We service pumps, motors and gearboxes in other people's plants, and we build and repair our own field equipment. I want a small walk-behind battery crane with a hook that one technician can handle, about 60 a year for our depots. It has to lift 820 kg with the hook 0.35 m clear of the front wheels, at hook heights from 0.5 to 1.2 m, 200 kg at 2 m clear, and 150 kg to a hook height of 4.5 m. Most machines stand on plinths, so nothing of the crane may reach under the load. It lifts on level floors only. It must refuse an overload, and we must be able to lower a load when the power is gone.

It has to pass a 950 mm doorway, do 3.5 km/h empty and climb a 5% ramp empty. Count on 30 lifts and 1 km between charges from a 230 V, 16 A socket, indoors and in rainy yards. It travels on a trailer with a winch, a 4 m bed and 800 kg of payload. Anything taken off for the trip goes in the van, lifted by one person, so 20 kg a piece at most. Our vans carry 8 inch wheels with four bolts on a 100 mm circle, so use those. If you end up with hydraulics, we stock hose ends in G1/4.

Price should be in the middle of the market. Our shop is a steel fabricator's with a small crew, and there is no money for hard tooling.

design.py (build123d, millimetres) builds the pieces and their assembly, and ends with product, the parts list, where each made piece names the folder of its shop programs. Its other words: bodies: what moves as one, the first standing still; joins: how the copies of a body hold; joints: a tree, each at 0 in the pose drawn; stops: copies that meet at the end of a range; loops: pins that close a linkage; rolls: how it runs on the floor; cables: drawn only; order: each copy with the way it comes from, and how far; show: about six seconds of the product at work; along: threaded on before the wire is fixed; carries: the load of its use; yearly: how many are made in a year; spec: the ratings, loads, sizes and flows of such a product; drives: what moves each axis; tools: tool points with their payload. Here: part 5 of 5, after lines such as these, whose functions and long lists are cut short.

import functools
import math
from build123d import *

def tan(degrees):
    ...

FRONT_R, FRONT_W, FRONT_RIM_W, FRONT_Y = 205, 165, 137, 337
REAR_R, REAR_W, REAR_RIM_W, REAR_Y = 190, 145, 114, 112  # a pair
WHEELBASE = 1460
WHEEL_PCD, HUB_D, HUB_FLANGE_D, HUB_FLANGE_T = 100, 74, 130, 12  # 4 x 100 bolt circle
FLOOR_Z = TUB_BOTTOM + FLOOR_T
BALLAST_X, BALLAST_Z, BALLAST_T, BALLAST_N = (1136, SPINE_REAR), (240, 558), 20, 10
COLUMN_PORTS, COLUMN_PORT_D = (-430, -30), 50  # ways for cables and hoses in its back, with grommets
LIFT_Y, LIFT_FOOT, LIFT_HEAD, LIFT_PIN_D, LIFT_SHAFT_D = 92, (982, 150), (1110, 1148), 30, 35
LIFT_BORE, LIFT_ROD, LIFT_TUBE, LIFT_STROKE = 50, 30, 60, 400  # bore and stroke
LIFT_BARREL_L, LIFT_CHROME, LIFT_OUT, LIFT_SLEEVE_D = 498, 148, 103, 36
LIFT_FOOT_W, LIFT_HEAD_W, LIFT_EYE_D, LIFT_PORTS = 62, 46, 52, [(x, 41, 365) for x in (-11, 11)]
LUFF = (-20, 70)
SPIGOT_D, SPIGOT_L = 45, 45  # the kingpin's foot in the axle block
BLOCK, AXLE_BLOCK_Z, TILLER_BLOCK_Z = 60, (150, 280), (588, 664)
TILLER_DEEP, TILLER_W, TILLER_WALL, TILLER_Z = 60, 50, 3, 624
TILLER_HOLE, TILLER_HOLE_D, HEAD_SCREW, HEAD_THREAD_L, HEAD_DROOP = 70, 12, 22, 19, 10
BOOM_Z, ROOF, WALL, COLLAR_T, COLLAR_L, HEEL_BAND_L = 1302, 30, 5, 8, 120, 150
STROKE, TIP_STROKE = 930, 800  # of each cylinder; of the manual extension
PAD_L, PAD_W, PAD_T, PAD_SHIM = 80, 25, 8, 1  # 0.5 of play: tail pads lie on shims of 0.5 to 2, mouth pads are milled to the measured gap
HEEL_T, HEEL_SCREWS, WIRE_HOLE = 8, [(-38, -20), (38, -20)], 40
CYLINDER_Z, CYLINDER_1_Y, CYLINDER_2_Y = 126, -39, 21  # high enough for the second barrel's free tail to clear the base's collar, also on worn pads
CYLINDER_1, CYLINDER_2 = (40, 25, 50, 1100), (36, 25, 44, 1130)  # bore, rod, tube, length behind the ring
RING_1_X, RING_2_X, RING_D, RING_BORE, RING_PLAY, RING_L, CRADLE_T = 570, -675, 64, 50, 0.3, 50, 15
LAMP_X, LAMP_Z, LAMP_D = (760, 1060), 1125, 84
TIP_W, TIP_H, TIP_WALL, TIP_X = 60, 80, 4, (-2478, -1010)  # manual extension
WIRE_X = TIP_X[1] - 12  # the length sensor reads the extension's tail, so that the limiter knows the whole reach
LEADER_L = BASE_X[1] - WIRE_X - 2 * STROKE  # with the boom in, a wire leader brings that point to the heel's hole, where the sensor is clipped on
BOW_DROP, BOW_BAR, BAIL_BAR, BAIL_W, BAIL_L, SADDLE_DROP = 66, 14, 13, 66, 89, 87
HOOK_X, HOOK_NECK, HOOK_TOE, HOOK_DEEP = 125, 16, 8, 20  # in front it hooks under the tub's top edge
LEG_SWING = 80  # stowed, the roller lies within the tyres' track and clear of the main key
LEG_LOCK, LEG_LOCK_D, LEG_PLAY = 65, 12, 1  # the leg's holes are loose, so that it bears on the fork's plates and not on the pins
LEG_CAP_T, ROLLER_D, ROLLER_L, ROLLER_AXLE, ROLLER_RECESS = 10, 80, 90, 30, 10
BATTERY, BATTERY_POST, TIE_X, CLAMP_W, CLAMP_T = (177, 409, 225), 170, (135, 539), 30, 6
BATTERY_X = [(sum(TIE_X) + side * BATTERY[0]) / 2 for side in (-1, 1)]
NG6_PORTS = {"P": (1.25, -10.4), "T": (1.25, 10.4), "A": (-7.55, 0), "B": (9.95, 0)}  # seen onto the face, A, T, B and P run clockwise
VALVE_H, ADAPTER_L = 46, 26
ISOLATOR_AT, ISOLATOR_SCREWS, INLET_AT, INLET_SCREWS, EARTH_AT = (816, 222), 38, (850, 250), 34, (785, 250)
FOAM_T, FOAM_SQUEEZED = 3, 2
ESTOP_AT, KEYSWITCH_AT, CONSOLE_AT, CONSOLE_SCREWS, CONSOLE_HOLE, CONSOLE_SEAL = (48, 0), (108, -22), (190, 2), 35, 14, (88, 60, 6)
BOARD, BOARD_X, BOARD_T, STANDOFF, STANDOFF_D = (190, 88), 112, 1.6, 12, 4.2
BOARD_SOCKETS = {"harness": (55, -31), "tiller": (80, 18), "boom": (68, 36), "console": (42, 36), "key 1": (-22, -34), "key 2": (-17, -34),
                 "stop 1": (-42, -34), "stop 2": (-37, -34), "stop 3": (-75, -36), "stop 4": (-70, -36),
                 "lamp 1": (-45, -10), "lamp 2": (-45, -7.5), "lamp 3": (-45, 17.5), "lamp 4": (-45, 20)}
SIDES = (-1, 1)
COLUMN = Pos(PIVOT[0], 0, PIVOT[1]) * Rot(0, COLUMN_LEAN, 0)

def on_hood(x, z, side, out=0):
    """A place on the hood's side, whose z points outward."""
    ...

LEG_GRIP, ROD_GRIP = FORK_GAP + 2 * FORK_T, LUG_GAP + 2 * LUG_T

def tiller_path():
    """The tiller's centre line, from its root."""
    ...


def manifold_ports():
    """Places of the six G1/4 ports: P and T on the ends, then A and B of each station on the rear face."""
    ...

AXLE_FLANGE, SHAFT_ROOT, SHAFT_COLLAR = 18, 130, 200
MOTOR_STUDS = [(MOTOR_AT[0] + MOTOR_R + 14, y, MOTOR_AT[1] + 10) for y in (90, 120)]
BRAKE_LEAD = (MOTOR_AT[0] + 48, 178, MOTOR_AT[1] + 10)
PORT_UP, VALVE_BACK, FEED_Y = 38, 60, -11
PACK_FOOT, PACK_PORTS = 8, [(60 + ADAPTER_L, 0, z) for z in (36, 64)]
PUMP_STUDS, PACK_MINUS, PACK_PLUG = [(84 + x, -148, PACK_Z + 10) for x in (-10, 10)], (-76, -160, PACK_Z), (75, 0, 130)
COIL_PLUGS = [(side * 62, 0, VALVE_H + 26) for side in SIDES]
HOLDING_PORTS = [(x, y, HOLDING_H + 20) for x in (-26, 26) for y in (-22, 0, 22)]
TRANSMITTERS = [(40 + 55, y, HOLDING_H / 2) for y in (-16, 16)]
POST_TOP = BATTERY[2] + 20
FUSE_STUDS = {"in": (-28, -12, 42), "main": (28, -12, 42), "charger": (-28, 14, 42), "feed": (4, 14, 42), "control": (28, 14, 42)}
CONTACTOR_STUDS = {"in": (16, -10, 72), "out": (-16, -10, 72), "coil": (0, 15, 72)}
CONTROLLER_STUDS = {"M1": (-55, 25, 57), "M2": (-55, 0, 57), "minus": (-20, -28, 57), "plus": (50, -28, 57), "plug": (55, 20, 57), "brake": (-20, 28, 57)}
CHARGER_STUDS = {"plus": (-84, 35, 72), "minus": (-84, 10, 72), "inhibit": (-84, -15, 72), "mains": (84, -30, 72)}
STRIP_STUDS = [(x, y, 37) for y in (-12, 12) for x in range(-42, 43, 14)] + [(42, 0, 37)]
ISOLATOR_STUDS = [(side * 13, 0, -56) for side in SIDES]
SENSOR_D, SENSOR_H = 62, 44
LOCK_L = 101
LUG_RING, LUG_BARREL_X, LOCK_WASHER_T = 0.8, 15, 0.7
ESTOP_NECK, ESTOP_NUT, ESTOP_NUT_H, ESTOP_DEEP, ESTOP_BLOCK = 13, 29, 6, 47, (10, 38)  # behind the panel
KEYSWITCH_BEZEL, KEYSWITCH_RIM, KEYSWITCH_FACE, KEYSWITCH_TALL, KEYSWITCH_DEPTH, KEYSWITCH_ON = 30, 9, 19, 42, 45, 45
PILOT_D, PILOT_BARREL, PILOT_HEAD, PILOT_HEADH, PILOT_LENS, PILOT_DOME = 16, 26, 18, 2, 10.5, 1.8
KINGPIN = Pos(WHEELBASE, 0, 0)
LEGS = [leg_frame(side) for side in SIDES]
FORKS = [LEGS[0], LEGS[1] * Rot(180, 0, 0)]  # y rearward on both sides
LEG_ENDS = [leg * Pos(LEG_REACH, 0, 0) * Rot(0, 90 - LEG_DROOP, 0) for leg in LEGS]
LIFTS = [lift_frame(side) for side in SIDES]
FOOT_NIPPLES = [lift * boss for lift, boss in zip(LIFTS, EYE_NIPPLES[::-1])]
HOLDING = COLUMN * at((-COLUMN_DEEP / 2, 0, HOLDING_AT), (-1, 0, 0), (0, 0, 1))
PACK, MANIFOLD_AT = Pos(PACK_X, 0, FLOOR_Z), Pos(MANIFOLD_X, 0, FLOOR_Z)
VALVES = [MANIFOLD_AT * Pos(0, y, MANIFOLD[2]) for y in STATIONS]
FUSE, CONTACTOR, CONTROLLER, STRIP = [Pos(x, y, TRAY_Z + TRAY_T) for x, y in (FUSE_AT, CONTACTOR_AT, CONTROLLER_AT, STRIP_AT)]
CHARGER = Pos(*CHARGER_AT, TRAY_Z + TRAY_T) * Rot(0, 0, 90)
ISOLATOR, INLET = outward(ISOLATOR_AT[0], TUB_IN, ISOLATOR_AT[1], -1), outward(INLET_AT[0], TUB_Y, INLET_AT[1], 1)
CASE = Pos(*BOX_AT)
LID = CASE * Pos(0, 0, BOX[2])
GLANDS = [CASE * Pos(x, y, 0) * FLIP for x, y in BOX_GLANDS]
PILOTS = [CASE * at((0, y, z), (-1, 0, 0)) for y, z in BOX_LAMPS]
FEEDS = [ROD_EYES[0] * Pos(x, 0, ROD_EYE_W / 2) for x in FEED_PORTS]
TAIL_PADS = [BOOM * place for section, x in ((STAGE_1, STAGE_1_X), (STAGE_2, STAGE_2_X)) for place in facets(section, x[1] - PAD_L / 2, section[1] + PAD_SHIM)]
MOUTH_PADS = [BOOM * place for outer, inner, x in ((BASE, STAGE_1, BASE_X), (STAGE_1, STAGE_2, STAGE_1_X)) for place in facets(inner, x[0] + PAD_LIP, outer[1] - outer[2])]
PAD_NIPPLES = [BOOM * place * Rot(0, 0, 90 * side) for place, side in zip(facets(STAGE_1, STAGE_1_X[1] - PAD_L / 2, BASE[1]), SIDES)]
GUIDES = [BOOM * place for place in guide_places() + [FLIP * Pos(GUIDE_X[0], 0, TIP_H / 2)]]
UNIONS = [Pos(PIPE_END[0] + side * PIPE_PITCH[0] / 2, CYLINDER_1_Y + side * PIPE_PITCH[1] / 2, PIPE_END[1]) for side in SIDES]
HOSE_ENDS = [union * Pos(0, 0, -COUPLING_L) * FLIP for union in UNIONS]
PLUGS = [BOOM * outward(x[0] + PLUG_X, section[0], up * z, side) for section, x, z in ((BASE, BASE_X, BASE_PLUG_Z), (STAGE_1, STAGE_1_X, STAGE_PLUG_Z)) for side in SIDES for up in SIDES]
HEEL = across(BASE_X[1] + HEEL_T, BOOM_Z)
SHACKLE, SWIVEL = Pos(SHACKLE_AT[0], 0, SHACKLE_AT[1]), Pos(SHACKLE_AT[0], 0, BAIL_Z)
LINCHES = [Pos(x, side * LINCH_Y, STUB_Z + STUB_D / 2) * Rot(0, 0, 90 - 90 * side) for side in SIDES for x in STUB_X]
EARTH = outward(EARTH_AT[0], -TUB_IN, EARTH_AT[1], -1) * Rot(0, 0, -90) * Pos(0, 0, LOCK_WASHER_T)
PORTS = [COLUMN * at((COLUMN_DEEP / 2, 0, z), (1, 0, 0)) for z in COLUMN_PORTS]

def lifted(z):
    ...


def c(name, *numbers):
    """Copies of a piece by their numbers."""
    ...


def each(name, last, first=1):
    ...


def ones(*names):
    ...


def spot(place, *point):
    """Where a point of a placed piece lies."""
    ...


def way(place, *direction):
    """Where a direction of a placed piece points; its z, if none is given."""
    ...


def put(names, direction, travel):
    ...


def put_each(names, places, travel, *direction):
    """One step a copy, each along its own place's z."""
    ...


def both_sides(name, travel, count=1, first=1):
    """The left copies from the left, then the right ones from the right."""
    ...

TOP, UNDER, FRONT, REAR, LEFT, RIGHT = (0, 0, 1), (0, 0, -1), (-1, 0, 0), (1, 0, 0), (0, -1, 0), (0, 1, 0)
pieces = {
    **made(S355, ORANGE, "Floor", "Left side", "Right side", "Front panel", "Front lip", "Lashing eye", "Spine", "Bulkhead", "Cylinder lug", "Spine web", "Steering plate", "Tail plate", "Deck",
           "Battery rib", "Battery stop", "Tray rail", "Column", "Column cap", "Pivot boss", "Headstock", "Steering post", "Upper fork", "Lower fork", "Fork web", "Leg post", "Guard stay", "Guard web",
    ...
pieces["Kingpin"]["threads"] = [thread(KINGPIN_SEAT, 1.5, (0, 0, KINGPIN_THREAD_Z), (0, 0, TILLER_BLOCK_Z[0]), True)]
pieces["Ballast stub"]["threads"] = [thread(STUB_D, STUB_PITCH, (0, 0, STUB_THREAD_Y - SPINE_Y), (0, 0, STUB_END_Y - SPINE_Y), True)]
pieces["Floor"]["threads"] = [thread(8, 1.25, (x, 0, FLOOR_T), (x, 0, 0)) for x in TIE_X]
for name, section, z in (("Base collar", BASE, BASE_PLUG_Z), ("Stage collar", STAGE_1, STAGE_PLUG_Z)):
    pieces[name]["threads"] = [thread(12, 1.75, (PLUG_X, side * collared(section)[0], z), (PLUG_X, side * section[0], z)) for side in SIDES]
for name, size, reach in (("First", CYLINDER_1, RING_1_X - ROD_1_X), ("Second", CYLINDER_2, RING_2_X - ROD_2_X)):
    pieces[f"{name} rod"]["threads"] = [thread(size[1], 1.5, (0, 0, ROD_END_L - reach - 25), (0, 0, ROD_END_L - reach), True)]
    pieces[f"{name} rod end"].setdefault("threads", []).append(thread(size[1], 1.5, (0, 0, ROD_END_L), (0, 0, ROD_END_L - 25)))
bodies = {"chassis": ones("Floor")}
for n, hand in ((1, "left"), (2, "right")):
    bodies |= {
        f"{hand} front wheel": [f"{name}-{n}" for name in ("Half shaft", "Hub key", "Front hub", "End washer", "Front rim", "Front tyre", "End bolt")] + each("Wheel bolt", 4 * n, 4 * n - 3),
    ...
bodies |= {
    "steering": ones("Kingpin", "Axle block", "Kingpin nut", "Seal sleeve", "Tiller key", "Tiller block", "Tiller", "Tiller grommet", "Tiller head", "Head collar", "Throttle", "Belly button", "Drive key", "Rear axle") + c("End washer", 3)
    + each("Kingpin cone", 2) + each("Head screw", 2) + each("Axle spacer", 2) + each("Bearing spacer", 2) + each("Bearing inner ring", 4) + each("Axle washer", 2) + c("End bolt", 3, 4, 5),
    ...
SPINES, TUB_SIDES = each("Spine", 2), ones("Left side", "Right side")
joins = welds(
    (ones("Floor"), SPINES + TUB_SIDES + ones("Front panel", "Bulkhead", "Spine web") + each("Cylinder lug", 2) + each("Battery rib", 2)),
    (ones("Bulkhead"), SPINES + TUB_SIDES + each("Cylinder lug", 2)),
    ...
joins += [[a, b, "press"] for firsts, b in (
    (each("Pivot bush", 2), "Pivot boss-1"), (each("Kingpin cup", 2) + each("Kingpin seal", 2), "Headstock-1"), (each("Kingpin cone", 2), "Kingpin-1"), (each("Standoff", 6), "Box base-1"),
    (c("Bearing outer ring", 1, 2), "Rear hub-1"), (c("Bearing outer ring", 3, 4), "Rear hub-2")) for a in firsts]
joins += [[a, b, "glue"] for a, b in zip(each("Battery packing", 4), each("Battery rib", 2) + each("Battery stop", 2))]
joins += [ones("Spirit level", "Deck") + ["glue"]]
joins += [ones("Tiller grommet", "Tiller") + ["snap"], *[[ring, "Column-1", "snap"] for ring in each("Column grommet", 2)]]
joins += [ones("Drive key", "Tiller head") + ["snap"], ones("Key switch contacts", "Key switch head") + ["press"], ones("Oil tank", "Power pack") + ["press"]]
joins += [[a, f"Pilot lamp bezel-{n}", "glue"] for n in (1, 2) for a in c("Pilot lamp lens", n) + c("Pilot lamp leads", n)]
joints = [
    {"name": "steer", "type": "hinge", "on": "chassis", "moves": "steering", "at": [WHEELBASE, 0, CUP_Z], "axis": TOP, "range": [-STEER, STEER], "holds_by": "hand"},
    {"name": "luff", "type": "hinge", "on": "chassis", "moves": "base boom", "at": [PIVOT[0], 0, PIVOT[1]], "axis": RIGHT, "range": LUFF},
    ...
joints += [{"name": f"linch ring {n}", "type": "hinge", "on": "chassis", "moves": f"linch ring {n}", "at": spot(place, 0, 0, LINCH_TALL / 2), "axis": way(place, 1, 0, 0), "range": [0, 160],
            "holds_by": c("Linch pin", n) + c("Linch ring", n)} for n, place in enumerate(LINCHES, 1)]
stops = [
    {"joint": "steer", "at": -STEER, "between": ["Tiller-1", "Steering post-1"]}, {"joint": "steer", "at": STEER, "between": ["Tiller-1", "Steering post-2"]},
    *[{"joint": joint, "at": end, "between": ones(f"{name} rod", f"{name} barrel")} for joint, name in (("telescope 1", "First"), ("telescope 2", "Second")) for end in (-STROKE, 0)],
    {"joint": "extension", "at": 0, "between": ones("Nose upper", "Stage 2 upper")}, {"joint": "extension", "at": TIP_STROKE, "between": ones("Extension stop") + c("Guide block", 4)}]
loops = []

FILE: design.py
for k, (side, hand) in enumerate(zip(SIDES, ("left", "right"))):
    n = k + 1
    joints += [
        {"name": f"{hand} drive", "type": "hinge", "on": "chassis", "moves": f"{hand} front wheel", "at": [0, side * SHAFT_COLLAR, FRONT_R], "axis": LEFT},
        {"name": f"{hand} rear wheel", "type": "hinge", "on": "steering", "moves": f"{hand} rear wheel", "at": [WHEELBASE, side * REAR_Y, REAR_R], "axis": LEFT},
        # the pin's balls keep it in until its button is pressed; it also locks the stowed leg, in the fork's second hole
        {"name": f"{hand} leg lock", "type": "slide", "on": "chassis", "moves": f"{hand} leg lock", "at": spot(LEGS[k], LEG_LOCK, 0, 0), "axis": way(LEGS[k]), "range": [0, LOCK_L + 5], "comes_out": True},
        {"name": f"{hand} leg", "type": "hinge", "on": "chassis", "moves": f"{hand} leg", "at": spot(LEGS[k]), "axis": way(FORKS[k]), "range": [0, LEG_SWING],
         "after": {f"{hand} leg lock": LOCK_L + 5}, "holds_by": c("Locking pin", n) + c("Leg", n)},
        {"name": f"{hand} roller", "type": "hinge", "on": f"{hand} leg", "moves": f"{hand} roller", "at": spot(LEG_ENDS[k], 0, 0, ROLLER_L / 2), "axis": LEFT},
        {"name": f"{hand} lift foot", "type": "hinge", "on": "chassis", "moves": f"{hand} lift barrel", "at": spot(LIFTS[k]), "axis": RIGHT},
        {"name": f"{hand} lift rod", "type": "slide", "on": f"{hand} lift barrel", "moves": f"{hand} lift rod", "at": spot(LIFTS[k], 0, 0, LIFT_BARREL_L), "axis": way(LIFTS[k]), "range": [-LIFT_OUT, LIFT_STROKE - LIFT_OUT]}]
    loops.append({"between": [f"{hand} lift rod", "base boom"], "at": [LIFT_HEAD[0], side * LIFT_Y, LIFT_HEAD[1]], "axis": RIGHT})
    stops += [{"joint": f"{hand} leg", "at": end, "between": c("Leg", n) + c("Leg post", post)} for end, post in ((0, 2 * n - 1), (LEG_SWING, 2 * n))]
    stops.append({"joint": f"{hand} leg lock", "at": 0, "between": c("Locking pin", n) + c("Upper fork", n)})

LEAN = way(COLUMN)
order = [
    # the spine is welded, and the headstock is bored in it while nothing stands over it
    {"put": ones("Floor")}, put(ones("Bulkhead"), TOP, 100), put(SPINES, TOP, 220), put(ones("Spine web"), TOP, 500), put(each("Cylinder lug", 2), TOP, 220), put(ones("Steering plate"), TOP, 200),
    put(ones("Tail plate"), REAR, 60), put(ones("Deck"), TOP, 110), put(ones("Headstock"), TOP, 220), *both_sides("Ballast stub", 80, 2), put(each("Steering post", 2), TOP, 60),
    # column and tub are welded on; the pivot's boss is bored, the pin holes are reamed through the access holes, and all is painted
    put(ones("Column"), LEAN, 250), put(ones("Pivot boss"), LEFT, 150), put(ones("Column cap"), LEAN, 40), put(ones("Box bracket"), LEFT, 60), put(each("Battery rib", 2), TOP, 100),
    put(ones("Left side"), LEFT, 300), put(ones("Right side"), RIGHT, 300), put(ones("Front panel"), FRONT, 60), put(ones("Front lip"), TOP, 60), put(each("Lashing eye", 2), FRONT, 60),
    put(each("Battery stop", 2), TOP, 260), put(each("Tray rail", 2), TOP, 100), *both_sides("Lower fork", 100), *both_sides("Upper fork", 100), *[put(c("Leg post", 2 * k + 1, 2 * k + 2), way(LEGS[k]), LEG_GRIP + 5) for k in (0, 1)],
    put(each("Fork web", 2), FRONT, 30), *both_sides("Pivot bush", 60), *put_each(each("Column grommet", 2), PORTS, 20),
    # steering
    put(c("Kingpin cup", 1), UNDER, 60), put(c("Kingpin cup", 2), TOP, 70),
    {"group": "kingpin", "steps": [{"put": ones("Axle block")}, put(ones("Kingpin"), TOP, SPIGOT_L + 10), put(c("Kingpin seal", 1), TOP, 300), put(c("Kingpin cone", 1), TOP, 300)]},
    put(["@kingpin"], UNDER, 300), put(c("Kingpin cone", 2), TOP, 150), put(ones("Seal sleeve"), TOP, 130), put(c("Kingpin seal", 2), TOP, 120), put(ones("Kingpin nut"), TOP, 110), put(ones("Tiller key"), REAR, 30),
    {"group": "tiller", "steps": [{"put": ones("Tiller block")}, put(ones("Tiller"), REAR, 40), put(ones("Tiller grommet"), TOP, 20),
                                  put(ones("Tiller head", "Head collar", "Throttle", "Belly button", "Drive key"), REAR, 80), *both_sides("Head screw", 30)]},
    put(["@tiller"], TOP, 85), put(c("End washer", 3), TOP, 20), put(c("End bolt", 5), TOP, 35), put(ones("Rear axle"), LEFT, 200), *both_sides("Axle spacer", 130)]
for n, side in ((1, -1), (2, 1)):
    out = (0, side, 0)
    order += [
        {"group": f"rear hub {n}", "steps": [{"put": c("Rear hub", n)}, put(c("Bearing inner ring", 2 * n - 1) + c("Bearing outer ring", 2 * n - 1), (0, -side, 0), 30),
                                             put(c("Bearing spacer", n), out, 90), put(c("Bearing inner ring", 2 * n) + c("Bearing outer ring", 2 * n), out, 30)]},
        put([f"@rear hub {n}"], out, 110), put(c("Axle washer", n), out, 20), put(c("End bolt", n + 2), out, 40), put(c("Rear rim", n) + c("Rear tyre", n), out, 200), put(each("Wheel bolt", 4 * n + 8, 4 * n + 5), out, 90)]
# transaxle, front wheels and legs
order += [put(ones("Transaxle") + each("Half shaft", 2), TOP, 260), put(each("Axle shim", 2), TOP, 200), *both_sides("Axle bolt", 40, 4), put(each("Hub key", 2), REAR, 30),
          *both_sides("Front hub", 90), *both_sides("End washer", 20), *both_sides("End bolt", 40)]
for k, side in enumerate(SIDES):
    n, out = k + 1, (0, side, 0)
    order += [
        put(c("Front rim", n) + c("Front tyre", n), out, 200), put(each("Wheel bolt", 4 * n, 4 * n - 3), out, 100),
        {"group": f"leg {n}", "steps": [{"put": c("Leg cap", n)}, put(c("Roller axle", n), out, 30), put(c("Leg", n), (0, -side, 0), 30), put(c("Roller", n), out, 110), put(c("Large circlip", n), out, 30)]},
        put([f"@leg {n}"], way(LEGS[k], 1, 0, 0), 150), put(c("Leg pin", n), way(LEGS[k]), LEG_GRIP + 10), put(c("Small circlip", n), way(LEGS[k], 0, 0, -1), 20), put(c("Locking pin", n), way(LEGS[k]), LOCK_L + 5),
        {"group": f"lift cylinder {n}", "steps": [{"put": c("Lift barrel", n) + c("Lift rod", n) + c("Lift rod end", n)}, put(c("Grease nipple", n + 3), way(FOOT_NIPPLES[k]), 20)]},
        {"put": [f"@lift cylinder {n}"], "path": [[0, 0, 230], [0, side * 250, 0]]}, put(c("Foot pin", n), out, 200), put(c("Foot pin screw", n), TOP, 180)]
# under the hood
order += [
    {"put": ones("Main switch"), "path": [[0, 70, 0], [0, 0, 200]]}, {"put": c("Unit screw", 11, 12), "path": [[0, 70, 0], [0, 0, 200]]},
    {**put(ones("Main key"), LEFT, 40), "turn": {"at": spot(ISOLATOR), "axis": LEFT, "angle": 90}},
    put(ones("Mains inlet"), RIGHT, 50), put(c("Unit screw", 13, 14), RIGHT, 30),
    *[{"put": ones(name), "path": [[0, -70, 0], [0, 0, 200]]} for name in ("Earth lock washer", "Earth lug", "Earth washer", "Earth screw")],
    {"group": "valve block", "steps": [{"put": ones("Manifold")}, *put_each(each("Hose adapter", 6), manifold_ports(), 25)]},
    put(["@valve block"], TOP, 280), put(each("Manifold screw", 4), TOP, 260), put(each("Solenoid valve", 2), TOP, 200), put(each("Valve screw", 8), TOP, 180),
    put(ones("Power pack", "Oil tank"), TOP, 280), put(each("Pack screw", 4), TOP, 260), put(each("Battery packing", 4), TOP, 280),
    put(c("Battery", 1), TOP, 280), put(c("Battery", 2), TOP, 280), put(each("Tie rod", 2), TOP, 280),
    put(ones("Battery clamp"), TOP, 50), put(each("Clamp nut", 2), TOP, 40), put(ones("Tray"), TOP, 80), put(each("Tray screw", 4), TOP, 50),
    put(ones("Fuse holder", "Contactor", "Traction controller", "Charger", "Terminal strip"), TOP, 60), put(each("Unit screw", 10), TOP, 90),
    put(ones("Holding valve"), way(HOLDING), 40), put(each("Holding screw", 2), way(HOLDING), 70)]
# ballast before the boom
order += [put(c("Ballast plate", 2 * k + n), (0, side, 0), 270) for k in range(BALLAST_N) for n, side in ((1, -1), (2, 1))]
order += both_sides("Stub washer", 70, 2) + both_sides("Stub nut", 60, 2) + both_sides("Linch ring", 30, 2)
order += [{**put(c("Linch pin", n), TOP, 70), "aside": {f"Linch ring-{n}": way(place, 0, 25, 0)}} for n, place in enumerate(LINCHES, 1)]  # the ring is swung aside


def halves(name):
    return [put(c(name, 1), TOP, 120), put(c(name, 2), UNDER, 120)]


def tail_pads(first):
    places = TAIL_PADS[first - 1:first + 3]
    return put_each(each("Pad shim", first + 3, first), places, 20) + put_each(each("Tail pad", first + 3, first), places, 20)


def side_plugs(first):
    return [{"put": c("Side plug", n), "path": [way(place, 0, 0, -15), [-90, 0, 0]]} for n, place in enumerate(PLUGS[first - 1:first + 3], first)]


def mouth(first, keeper):
    def from_front(names, travel, *aside):
        return {"put": names, "path": [[-travel, 0, 0], list(aside)]}

    pads = [from_front(c("Mouth pad", n), PAD_L + 20, 0, math.copysign(200, place.position.Y), 0) for n, place in enumerate(MOUTH_PADS[first - 1:first + 3], first)]
    screws = [from_front(each("Mouth screw", 3 * first + 6 * k + 3, 3 * first + 6 * k - 2), 20, 0, side * 200, 0) for k, side in enumerate(SIDES)]
    keepers = [{"put": c(keeper, n), "path": [[0, side * 6, 0], [0, 0, -3], [0, side * 150, 0]]} for n, side in enumerate(SIDES, 1)]
    return [*pads, *keepers, *screws, *both_sides("Side nut", 20, 2, first), *both_sides("Side bolt", 30, 2, first)]


order += [
    {"group": "extension", "steps": [{"put": ones("Extension")}, put(c("Nose rib", 1, 2), TOP, 30), put(c("Nose rib", 3, 4), UNDER, 30), put(ones("Nose upper"), TOP, 80), put(ones("Nose lower"), UNDER, 80),
                                     put(ones("Nose cap"), FRONT, 100), *both_sides("Nose cheek", 30), put(ones("Nose lug"), UNDER, 30), put(ones("Extension stop"), UNDER, 25),
                                     *put_each(each("Guide block", 4), GUIDES, 30), *put_each(each("Guide screw", 3), GUIDES, 30)]},
    {"group": "stage 2", "steps": [{"put": ones("Stage 2 upper")}, put(ones("Stage 2 lower"), UNDER, 40), put(ones("Ridge lug") + c("Side lug", 2), TOP, 80), put(ones("Plunger boss"), RIGHT, 30),
                                   *tail_pads(5), put(["@extension"], FRONT, 1450), put(ones("Keel stop"), UNDER, 30), put(ones("Plunger body", "Plunger pin"), RIGHT, 50)]},
    {"group": "stage 1", "steps": [{"put": c("Stage 1 half", 1)}, put(c("Stage 1 half", 2), UNDER, 40), put(ones("Stage diaphragm"), REAR, 30), *halves("Stage collar"), put(each("Stage cradle", 2), TOP, 50),
                                   put(ones("Stage ring"), TOP, 50), put(ones("Side lug", "Collar lug"), TOP, 100), *side_plugs(5), *tail_pads(1),
                                   put(ones("Second barrel", "Second rod", "Second rod end"), REAR, 1200), put(c("Ring nut", 2), FRONT, 1150),
                                   put(["@stage 2"], FRONT, 600), *mouth(5, "Stage keeper"), put(c("Rod pin", 2), LEFT, 70), put(c("Small circlip", 4), RIGHT, 20)]},

    {"group": "boom", "steps": [{"put": c("Base half", 1)}, put(c("Base half", 2), UNDER, 40), *halves("Base collar"), *halves("Heel band"), put(ones("Heel plate"), REAR, 30), put(ones("Lamp bracket"), UNDER, 40),
                                *both_sides("Cheek", 40), put(ones("Lift boss"), LEFT, 160), put(ones("Pivot ring"), LEFT, 30), put(ones("Keeper boss"), RIGHT, 30),
                                put(each("Base cradle", 2) + ones("Barrel rest"), TOP, 50), put(ones("Base ring"), TOP, 50), *side_plugs(1), *put_each(each("Elbow nipple", 2), PAD_NIPPLES, 20), put(c("Ring nut", 1), TOP, 80),
                                {"put": ones("First barrel", "First rod", "First rod end"), "path": [[110, 0, 0], [0, 0, 7], [940, 0, 0], [0, 0, -7], [250, 0, 0], [0, 0, 100]]},  # its head is lifted over the rest
                                put(["@stage 1"], FRONT, 1400), *mouth(1, "Base keeper"), put(c("Rod pin", 1), LEFT, 70), {"put": c("Small circlip", 3), "path": [[0, 6, 0], [0, 0, 70]]},
                                put(ones("Boom sensor"), REAR, 30), put(c("Unit screw", 15, 16), REAR, 60),  # with the stages pushed in, its wire is first clipped to the leader
                                put(c("Hose adapter", 7, 8), TOP, 30), put(each("Pipe coupling", 2), UNDER, 30), put(c("Hose adapter", 9, 10), UNDER, 30), put(ones("Work lamp"), UNDER, 120), *both_sides("Unit screw", 25, 2, 17)]},
    put(["@boom"], TOP, 200), put(ones("Pivot pin"), RIGHT, 200), put(ones("Keeper"), TOP, 40), put(each("Keeper bolt", 2), RIGHT, 30), put(ones("Grease nipple"), LEFT, 20),
    put(ones("Lift shaft"), LEFT, 260), {"put": ones("Shaft screw"), "path": [[0, 0, -110], [-130, 0, 0], [0, -400, 0]]}, *both_sides("Shaft circlip", 20), *both_sides("Grease nipple", 20, 1, 2),
    # hook
    {"group": "hook", "steps": [{"put": ones("Shackle")},
                                {"put": ones("Swivel bail", "Hook", "Hook latch"), "turn": {"at": spot(SHACKLE, 0, 0, -48), "axis": REAR, "angle": 90}, "path": [[0, -4, 0], [0, -11.5, 28], [0, 0, 60]]}]},
    put(["@hook"], UNDER, 80), put(ones("Shackle bolt"), RIGHT, 90), put(ones("Shackle nut"), LEFT, 30), put(ones("Split pin"), TOP, 30),
    # control box
    {"group": "box", "steps": [{"put": ones("Box base")}, put(ones("Skirt tab"), UNDER, 20), put(each("Standoff", 6), UNDER, 20),
                               *[put(c("Gland body", n) + c("Gland seal", n) + c("Gland dome nut", n), UNDER, 20) for n in (1, 2, 3)], put(each("Gland locknut", 3), TOP, 30), put(ones("Box gasket"), TOP, 30)]},
    put(["@box"], TOP, 60), put(each("Box screw", 2), TOP, 40), put(ones("Limiter board"), TOP, 40), put(each("Board screw", 6), TOP, 40),
    {"group": "lid", "steps": [{"put": ones("Box lid")}, put(ones("Box rim"), UNDER, 60), put(ones("Box front"), FRONT, 20), put(ones("Box back"), REAR, 20),
                               *[put(c("Pilot lamp bezel", n) + c("Pilot lamp lens", n) + c("Pilot lamp leads", n), FRONT, 60) for n in (1, 2)], {"put": each("Pilot lamp nut", 2), "path": [[50, 0, 0], [0, 0, -110]]},
                               put(ones("Console gasket"), TOP, 20), put(ones("Boom console"), TOP, 30), put(each("Console screw", 2), UNDER, 150),
                               put(ones("Emergency stop body", "Emergency stop head"), TOP, 30), put(ones("Emergency stop nut"), UNDER, 120), {"put": ones("Emergency stop contacts"), "path": [[0, 0, -2], [22, 0, 0], [0, 0, -120]]},
                               put(ones("Key switch head", "Key switch lock"), TOP, 30), put(ones("Key switch nut"), UNDER, 120), put(ones("Key switch contacts"), UNDER, 120)]},
    put(["@lid"], TOP, 100), put(each("Lid screw", 4), UNDER, 30), put(ones("Skirt screw"), LEFT, 20)]
# the mudguards are screwed to the hood on the bench; it is lowered, pushed forward under its hooks and screwed at the rear
hood_steps = [{"put": ones("Hood")}]
for n, side in ((1, -1), (2, 1)):
    out = way(on_hood(0, 0, side))
    hood_steps += [put(c("Guard stay", n), way(on_hood(0, 0, side), 0, 0, -1), 30), put(each("Guard spacer", 3 * n, 3 * n - 2), out, 20),
                   {"group": f"guard {n}", "steps": [{"put": c("Guard web", n)}, put(c("Mudguard", n), (0.5, 0, 0.866), 30)]}, put([f"@guard {n}"], out, 30), put(each("Hood screw", 3 * n, 3 * n - 2), out, 30)]
order += [{"group": "hood", "steps": hood_steps}, {"put": ["@hood"], "path": [[HOOK_TOE + 1, 0, 0], [0, 0, 260]]}]
order += [put(c(name, first + k), way(on_hood(0, 0, side)), 30) for k, side in enumerate(SIDES) for name, first in (("Hood washer", 1), ("Hood screw", 7))]
order += [put(ones("Spirit level"), TOP, 30)]  # glued on with the crane on a level floor


def run(body, *corners):
    """A fixed length of cable on one body, by its corners."""
    return body, [Vector(*corner) for corner in corners]


def cable(d, finish, *runs):
    """Straight between its corners, bent at 3.3 diameters; from one run to the next it hangs free."""
    through = []
    for body, corners in runs:
        ways = [(b - a).normalized() for a, b in zip(corners, corners[1:])]
        points = [(corners[0], ways[0])]
        for corner, a, b in zip(corners[1:], ways, ways[1:]):
            lead = max(3.3 * d * tan(a.get_angle(b) / 2), d)
            points += [(corner - a * lead, a), (corner + b * lead, b)]
        through += [[body, [round(v, 1) for v in point], [round(v, 3) for v in heading]] for point, heading in points + [(corners[-1], ways[-1])]]
    return {"d": d, "finish": finish, "through": through}


def fixed(d, finish, *corners):
    return cable(d, finish, run("chassis", *corners))


def up_column(y, *points):
    return [spot(COLUMN, x, y, z) for x, z in points]


def port(place, point, back):
    """A port's mouth, and the point that far out along the place's z."""
    return spot(place, *point), spot(place * Pos(*point), 0, 0, back)


RED, DARK, GREY, HOSE, PIPE = "red rubber", "black rubber", "grey plastic", "black rubber", "chrome"
fuse, contactor, controller, charger = [{name: spot(place, *point) for name, point in studs.items()}
                                        for place, studs in ((FUSE, FUSE_STUDS), (CONTACTOR, CONTACTOR_STUDS), (CONTROLLER, CONTROLLER_STUDS), (CHARGER, CHARGER_STUDS))]
strip, isolator, pump = [[spot(place, *point) for point in studs] for place, studs in ((STRIP, STRIP_STUDS), (ISOLATOR, ISOLATOR_STUDS), (PACK, PUMP_STUDS))]
(plus, link_1), (minus, link_2) = [[(x, side * BATTERY_POST, FLOOR_Z + POST_TOP) for side in SIDES] for x in BATTERY_X]
motor, brake = [(x, y, FRONT_R + z) for x, y, z in MOTOR_STUDS], spot(lifted(FRONT_R), *BRAKE_LEAD)
coils = [spot(valve, *plug) for valve in VALVES for plug in COIL_PLUGS]
outlets = [spot(MANIFOLD_AT * place, 0, 0, ADAPTER_L) for place in manifold_ports()]
socket = {name: spot(CASE, BOARD_X + x, y, STANDOFF + BOARD_T) for name, (x, y) in BOARD_SOCKETS.items()}
CLIP = (WIRE_X + LEADER_L, 0, BOOM_Z + HEEL_SCREWS[0][1])
GAP_X, WELL_X, RISE_X, UNDER_HOOD_Z, OVER_Z = 925, 1105, 1243, 284, 400  # the way down behind the tray, and up the well and the column


def into_box(gland, name):
    """From under a gland to its socket on the board."""
    x, y, z = spot(GLANDS[gland])
    return [(x, y, z - 66), (x, y, z + 60), (socket[name][0], socket[name][1], z + 60), socket[name]]


def in_box(place, point, name):
    """One core from a part in the lid to the board."""
    start, end = spot(place, *point), socket[name]
    return fixed(1.6, RED, start, (start[0], start[1], end[2] + 24), (end[0], end[1], end[2] + 24), end)


# Rails: 24 V from two 12 V 120 Ah blocks in series; 25 mm2 through the 150 A fuse, main switch and contactor to the pump (110 A) and the traction controller (130 A peak).
#   Control: 24 V from behind the main switch through the 15 A fuse to the terminal strip, and by the harness to the limiter board (10 A fuse); its regulator gives 5 V for the processor and sensors.
#   Charging: 230 V from the inlet to the sealed charger, 24 V 20 A through the 30 A fuse to the batteries. The inlet's earth goes to a screw of its own in the tub.
#     While it is on the mains, the charger's inhibit contact opens the drive key's line at the strip.
# Stop: key switch and the emergency stop's first contact lie in series with the board's supply. Its second contact, the radio's stop relay and the board's second processor lie in series with
#   the coil of a relay, which feeds valves, pump enable and the contactor's coil: any of them drops pump, valves and traction, and the brake falls in. The contactor closes again only when the horn
#   button is pressed with the levers at rest.
# Traction motor: controller M1 and M2, 10 mm2. Brake: the controller's brake output, 2 x 1 mm2. Throttle, creep, horn and belly button: tiller cable, board, harness, controller's plug.
# Pump enable, dump valve, contactor, work lamp and the four proportional coils (pulsed): MOSFETs on the board, through harness and strip. Pump speed: 0 to 5 V from the board to the pack's controller.
# Sensors: two pressure transmitters through strip and harness; length and angle through the boom cable; each has a channel for each processor, and a broken wire reads 0 V, which stops all motion.
#   Levers and radio: the console's lead. Pilot lamps: two MOSFETs. Battery: the tiller's gauge; the board warns, and stops raising while there is still charge to lower.
# Oil: pack to manifold and back; station 1 through the holding valve to both lift cylinders; station 2 up the column to the first telescope cylinder, and through its rod to the second.
cables = [
    fixed(9, RED, plus, (320, -125, 351), (540, -125, 351), fuse["in"]),
    fixed(9, RED, fuse["main"], (700, -192, 351), (GAP_X, -192, 351), (GAP_X, -164, 222), max(isolator)),
    fixed(9, RED, min(isolator), (803, -140, 285), (GAP_X + 5, -140, 285), (GAP_X + 5, -140, 381), contactor["in"]),
    fixed(9, RED, contactor["out"], (722, -110, 381), controller["plus"]),
    fixed(9, RED, contactor["out"], (535, -185, 381), (535, -178, 278), (714, -160, 278), pump[0]),
    fixed(9, DARK, link_1, (sum(BATTERY_X) / 2, BATTERY_POST, 372), link_2),
    fixed(9, DARK, minus, (543, -150, 344), spot(PACK, *PACK_MINUS)),
    fixed(9, DARK, minus, (455, -130, 385), (560, -70, 385), controller["minus"]),
    *[fixed(7, finish, controller[name], (535, end[1], 366), (135, end[1], 366), end) for name, finish, end in (("M2", DARK, motor[0]), ("M1", RED, motor[1]))],
    fixed(5, GREY, controller["brake"], (620, 70, 385), (540, 140, 385), (190, 140, 385), (135, 178, 350), brake),
    fixed(4, RED, charger["plus"], (745, -85, OVER_Z), (604, -95, OVER_Z), fuse["charger"]),
    fixed(4, DARK, charger["minus"], (790, -35, OVER_Z + 10), (660, -48, OVER_Z + 10), controller["minus"]),
    fixed(8, DARK, charger["mains"], (GAP_X, 159, 381), (GAP_X, 150, INLET_AT[1]), (INLET_AT[0], 150, INLET_AT[1]), spot(INLET, 0, 0, -30)),
    fixed(3, "yellow rubber", spot(INLET, 0, 12, -30), spot(INLET, 0, 12, -52), spot(EARTH, 50, 0, 42), spot(EARTH, 50, 0, 2), spot(EARTH, LUG_BARREL_X, 0, 2)),
    fixed(4, RED, contactor["in"], (765, -120, 392), (fuse["feed"][0], -120, 392), fuse["feed"]),
    fixed(3, RED, fuse["control"], (720, -100, 351), strip[0]),
    fixed(3, GREY, charger["inhibit"], (strip[4][0], -45, 392), (strip[4][0], strip[4][1], 380), strip[4]),
    fixed(3, DARK, controller["minus"], (700, -75, 366), (755, -73, 360), strip[7]),
    fixed(4, GREY, strip[1], (802, -105, 390), contactor["coil"]),
    fixed(6, GREY, strip[8], (795, -60, 392), (750, -20, 392), controller["plug"]),
    *[fixed(4, GREY, strip[k], (strip[k][0], strip[k][1], 366), (GAP_X - 12, y, 366), (GAP_X - 12, y, 292), (end[0] - 28, y, 292), (end[0] - 28, end[1], end[2] + 12), end)
      for k, y, end in zip((9, 10, 11, 12), (-62, -56, -50, -44), coils)],
    fixed(4, GREY, strip[2], (816, -104, 366), (GAP_X - 12, -104, 366), (GAP_X - 12, -104, 292), (730, -70, 292), (730, 0, 262), (730, 0, 227), spot(PACK, *PACK_PLUG)),
    fixed(4, GREY, strip[3], (830, -110, 366), (GAP_X - 12, -110, 366), (GAP_X - 12, -110, 292), (745, -140, 292), pump[1]),
    fixed(10, GREY, strip[13], (GAP_X, -60, 352), (GAP_X, -32, UNDER_HOOD_Z), (1060, -32, UNDER_HOOD_Z), (RISE_X, -28, 385),
          *up_column(-12, (0, COLUMN_PORTS[0]), (95, COLUMN_PORTS[0] + 10)), (1480, -138, 682), *into_box(0, "harness")),
    *[fixed(4, RED, spot(HOLDING, x, y, z), spot(HOLDING, x + 22, y, z), spot(HOLDING, x + 22, 2.7 * y, 8), spot(HOLDING, -68, 2.7 * y, 8), (1122, 2.5 * spot(HOLDING, x, y, z)[1], 582),
            (1122, 2.5 * spot(HOLDING, x, y, z)[1], UNDER_HOOD_Z + 10), (GAP_X, spot(HOLDING, x, y, z)[1], UNDER_HOOD_Z + 10), (GAP_X, -80, 372), (strip[k][0], strip[k][1], 366), strip[k])
      for k, (x, y, z) in zip((5, 6), TRANSMITTERS)],
    cable(6, DARK, run("steering", *[spot(KINGPIN * Pos(BLOCK / 2, 0, TILLER_Z), *(tiller_path() @ t)) for t in (0.96, 0.87, 0.78, 0.7, 0.62, 0.44, 0.36, 0.27, 0.19)],
                       (WHEELBASE + BLOCK / 2 + TILLER_HOLE, 0, TILLER_Z), (WHEELBASE + BLOCK / 2 + TILLER_HOLE, 0, 685), (WHEELBASE, 0, 685)),
          run("chassis", (WHEELBASE + 5, -75, 682), *into_box(1, "tiller"))),
    cable(6, DARK, run("chassis", *into_box(2, "boom")[::-1], (1440, -10, 684), *up_column(0, (0, COLUMN_PORTS[0] + 6), (24, -52), (68, -16))),
          run("base boom", (1560, 0, 1170), (1765, 0, 1200), (1765, 0, BOOM_Z + HEEL_SCREWS[0][1]), spot(HEEL, 0, HEEL_SCREWS[0][1], SENSOR_H))),
    cable(6, DARK, run("chassis", strip[14], (strip[14][0], strip[14][1], 385), (GAP_X, 30, 385), (GAP_X, 30, UNDER_HOOD_Z - 4), (1100, 42, UNDER_HOOD_Z - 4), (1114, 42, 590),
                       *up_column(49, (-62, -530), (-62, -170)), *up_column(30, (-66, -50))),
          run("base boom", (1290, 30, 1180), (1210, -20, 1180), (1170, 18, LAMP_Z - 15), (LAMP_X[1], 18, LAMP_Z - 15))),  # its slack lies between the cheeks
    cable(1, "bright steel", run("base boom", spot(HEEL, 0, HEEL_SCREWS[0][1], 0), spot(HEEL, 0, HEEL_SCREWS[0][1], -30)), run("extension", (CLIP[0] + 30, *CLIP[1:]), CLIP)),
    cable(1.5, "bright steel", run("extension", CLIP, (WIRE_X, *CLIP[1:]), (WIRE_X, 0, BOOM_Z - (TIP_H - TIP_WALL) / 2))),  # the leader
    *[in_box(LID * Pos(*ESTOP_AT), (x, y, -ESTOP_DEEP), f"stop {k}") for k, (x, y) in enumerate(((5, 14), (5, -14), (-5, 14), (-5, -14)), 1)],
    *[in_box(LID * Pos(*KEYSWITCH_AT), (0, y, -KEYSWITCH_DEPTH), f"key {k}") for k, y in enumerate((15, -15), 1)],
    fixed(4, GREY, spot(LID, *CONSOLE_AT, FOAM_SQUEEZED), spot(LID, *CONSOLE_AT, -20), (*socket["console"][:2], socket["console"][2] + 25), socket["console"]),
    *[fixed(1.6, RED, spot(lamp, s * PILOT_D / 5, 0, -PILOT_BARREL - 15), spot(lamp, s * PILOT_D / 5, 0, -PILOT_BARREL - 22), (*socket[f"lamp {2 * n + k}"][:2], socket["lamp 1"][2] + 18), socket[f"lamp {2 * n + k}"])
      for n, lamp in enumerate(PILOTS) for k, s in enumerate(SIDES, 1)],
    *[fixed(11, HOSE, spot(PACK, *start), (763, 0, FLOOR_Z + start[2]), (763, side * 138, end[2]), (end[0], side * 138, end[2]), end) for side, start, end in zip(SIDES, PACK_PORTS, outlets)],
    *[fixed(11, HOSE, start, (x, start[1] / 2, start[2]), *port(HOLDING, HOLDING_PORTS[k], back)[::-1]) for start, x, k, back in ((outlets[2], WELL_X, 1, 66), (outlets[3], WELL_X - 24, 4, 100))],
    *[cable(11, HOSE, run(f"{hand} lift barrel", *port(lift, start, 30)), run("chassis", *port(HOLDING, end, 12)[::-1]))
      for hand, lift in zip(("left", "right"), LIFTS)
      for start, end in zip(sorted(LIFT_PORTS, key=lambda p: -spot(lift, *p)[0]), [p for p in HOLDING_PORTS if spot(HOLDING, *p)[1] * lift.position.Y > 1])]]
VALVE_X = [x + size[3] - VALVE_BACK for x, size in ((RING_1_X, CYLINDER_1), (RING_2_X, CYLINDER_2))]
PIPE_Z = BOOM_Z + CYLINDER_Z + PORT_UP
for k, (side, union) in enumerate(zip(SIDES, UNIONS)):
    start, y = outlets[4 + k], union.position.Y
    cables += [
        cable(11, HOSE, run("chassis", start, (1130 - 24 * k, 30, start[2]), (1165 - 24 * k, 30, 345), (RISE_X + 14, 10 + 12 * side, 390), *up_column(9 * side, (20, -150), (24, -60), (70, -24))),
              run("base boom", (1570, y + 18, 1160), (1745, y, 1212)), run("base boom", *port(HOSE_ENDS[k], (0, 0, ADAPTER_L), 8)[::-1])),
        cable(8, PIPE, run("base boom", (VALVE_X[0] + 35, y, PIPE_Z), (1700, y, PIPE_Z), spot(union, 0, 0, 48 + 6 * side), spot(union)))]
feeds = [spot(feed, 0, 0, ADAPTER_L) for feed in FEEDS]
cables += [cable(8, PIPE, run(body, (valve - 35, y, PIPE_Z), (ring + 41, y, PIPE_Z)))
           for body, valve, ring, y in (("base boom", VALVE_X[0], RING_1_X, CYLINDER_1_Y), ("stage 1", VALVE_X[1], RING_2_X, CYLINDER_2_Y))]
cables += [cable(6, PIPE, run("stage 1", feeds[0], (*feeds[0][:2], PIPE_Z + 29), (RING_2_X + 30, CYLINDER_2_Y, PIPE_Z + 29), (RING_2_X + 30, CYLINDER_2_Y, PIPE_Z + 8))),
           cable(6, PIPE, run("stage 1", feeds[1], (*feeds[1][:2], PIPE_Z + 32), (feeds[1][0] + 140, CYLINDER_2_Y + FEED_Y, PIPE_Z), (VALVE_X[1] - 35, CYLINDER_2_Y + FEED_Y, PIPE_Z)))]

HOOK_SADDLE = spot(SWIVEL, 0, 0, -SADDLE_DROP)
product = {
    "name": "Walk-behind battery hook crane, 820 kg",
    "yearly": 60,
    "pieces": pieces, "bodies": bodies, "joins": joins, "joints": joints, "stops": stops, "loops": loops, "cables": cables, "order": order,
    "rolls": {"along": FRONT, "driven_by": "left drive",
              "wheels": [[f"{hand} {joint}", f"{tyre}-{n}"] for joint, tyre in (("drive", "Front tyre"), ("rear wheel", "Rear tyre")) for n, hand in ((1, "left"), (2, "right"))]},
    # wheels: one motor of 1200 W at 2600 rpm drives both through 50:1 and the differential; the pump gives 6.5 l/min
    # luff: the rating is that of both 50 mm pistons at 180 bar on a lever of 291 mm, though only the left cylinder is named
    # the two telescope cylinders share one valve and run one after the other, the larger first; the cylinders' "brake" is their holding valve
    # telescope: "rated" is the pull at 180 bar and "peak" the push at 110 bar, where the relief valve opens; the greased pads drag 8 and 4 kN under the chart's load
    # the levers meter valves and pump from zero; the limiter holds the speeds below in both directions, and with a load 0.15 m/s at the hook and 0.4 m/s of travel; starts and stops ramp over 0.5 s
    "drives": [{"joint": "left drive", "by": ["Transaxle-1", "Half shaft-1"], "rated": 95, "peak": 200, "speed": 310, "brake": True, "with": "right drive"},
               {"joint": "right drive", "by": ["Transaxle-1", "Half shaft-2"], "rated": 95, "peak": 200, "speed": 310, "brake": True, "with": "left drive"},
               {"joint": "luff", "by": ["Lift barrel-1", "Lift rod-1"], "rated": 20000, "peak": 20500, "speed": 5, "brake": True},
               {"joint": "telescope 1", "by": ["First barrel-1", "First rod-1"], "rated": 13700, "peak": 13800, "speed": 85, "brake": True},
               {"joint": "telescope 2", "by": ["Second barrel-1", "Second rod-1"], "rated": 9400, "peak": 11100, "speed": 105, "brake": True}],
    # The rating is a load chart, which the limiter enforces: 820 kg with both stages in (0.66 m ahead of the axle), 200 kg as drawn (2.52 m), 165 kg on the extension.
    "tools": [{"on": "Hook-1", "at": HOOK_SADDLE, "payload_kg": 820}],
    "carries": [{"on": ["Hook-1"], "newtons": 1960}],
    "spec": {"grams": 1000000, "volts": 24, "watts": 3200,
             "mates": [["Front hub-1", f"PCD {WHEEL_PCD}"], ["Rear hub-1", f"PCD {WHEEL_PCD}"], ["Manifold-1", "G1/4"]],
             "flows": [{"of": "oil", "bar": 180, "bore": 5, "in": spot(MANIFOLD_AT * manifold_ports()[k], 0, 0, ADAPTER_L - 2), "out": spot(VALVES[0], *NG6_PORTS[name], 6)}
                       for k, name in enumerate("PTAB")]},
    "show": [{"move": {"telescope 1": -STROKE, "telescope 2": -STROKE, "luff": -12, "shackle": 12}, "seconds": 1.5},
             {"move": {"luff": 15, "shackle": -15, "swivel": 90}, "seconds": 0.8},
             {"move": {"left drive": 200}, "seconds": 1},
             {"move": {"luff": LUFF[1], "shackle": -LUFF[1], "telescope 1": 0, "telescope 2": 0, "steer": 35}, "seconds": 1.7},
             {"move": {"luff": 0, "shackle": 0, "steer": 0, "swivel": 0}, "seconds": 1.3}],
}
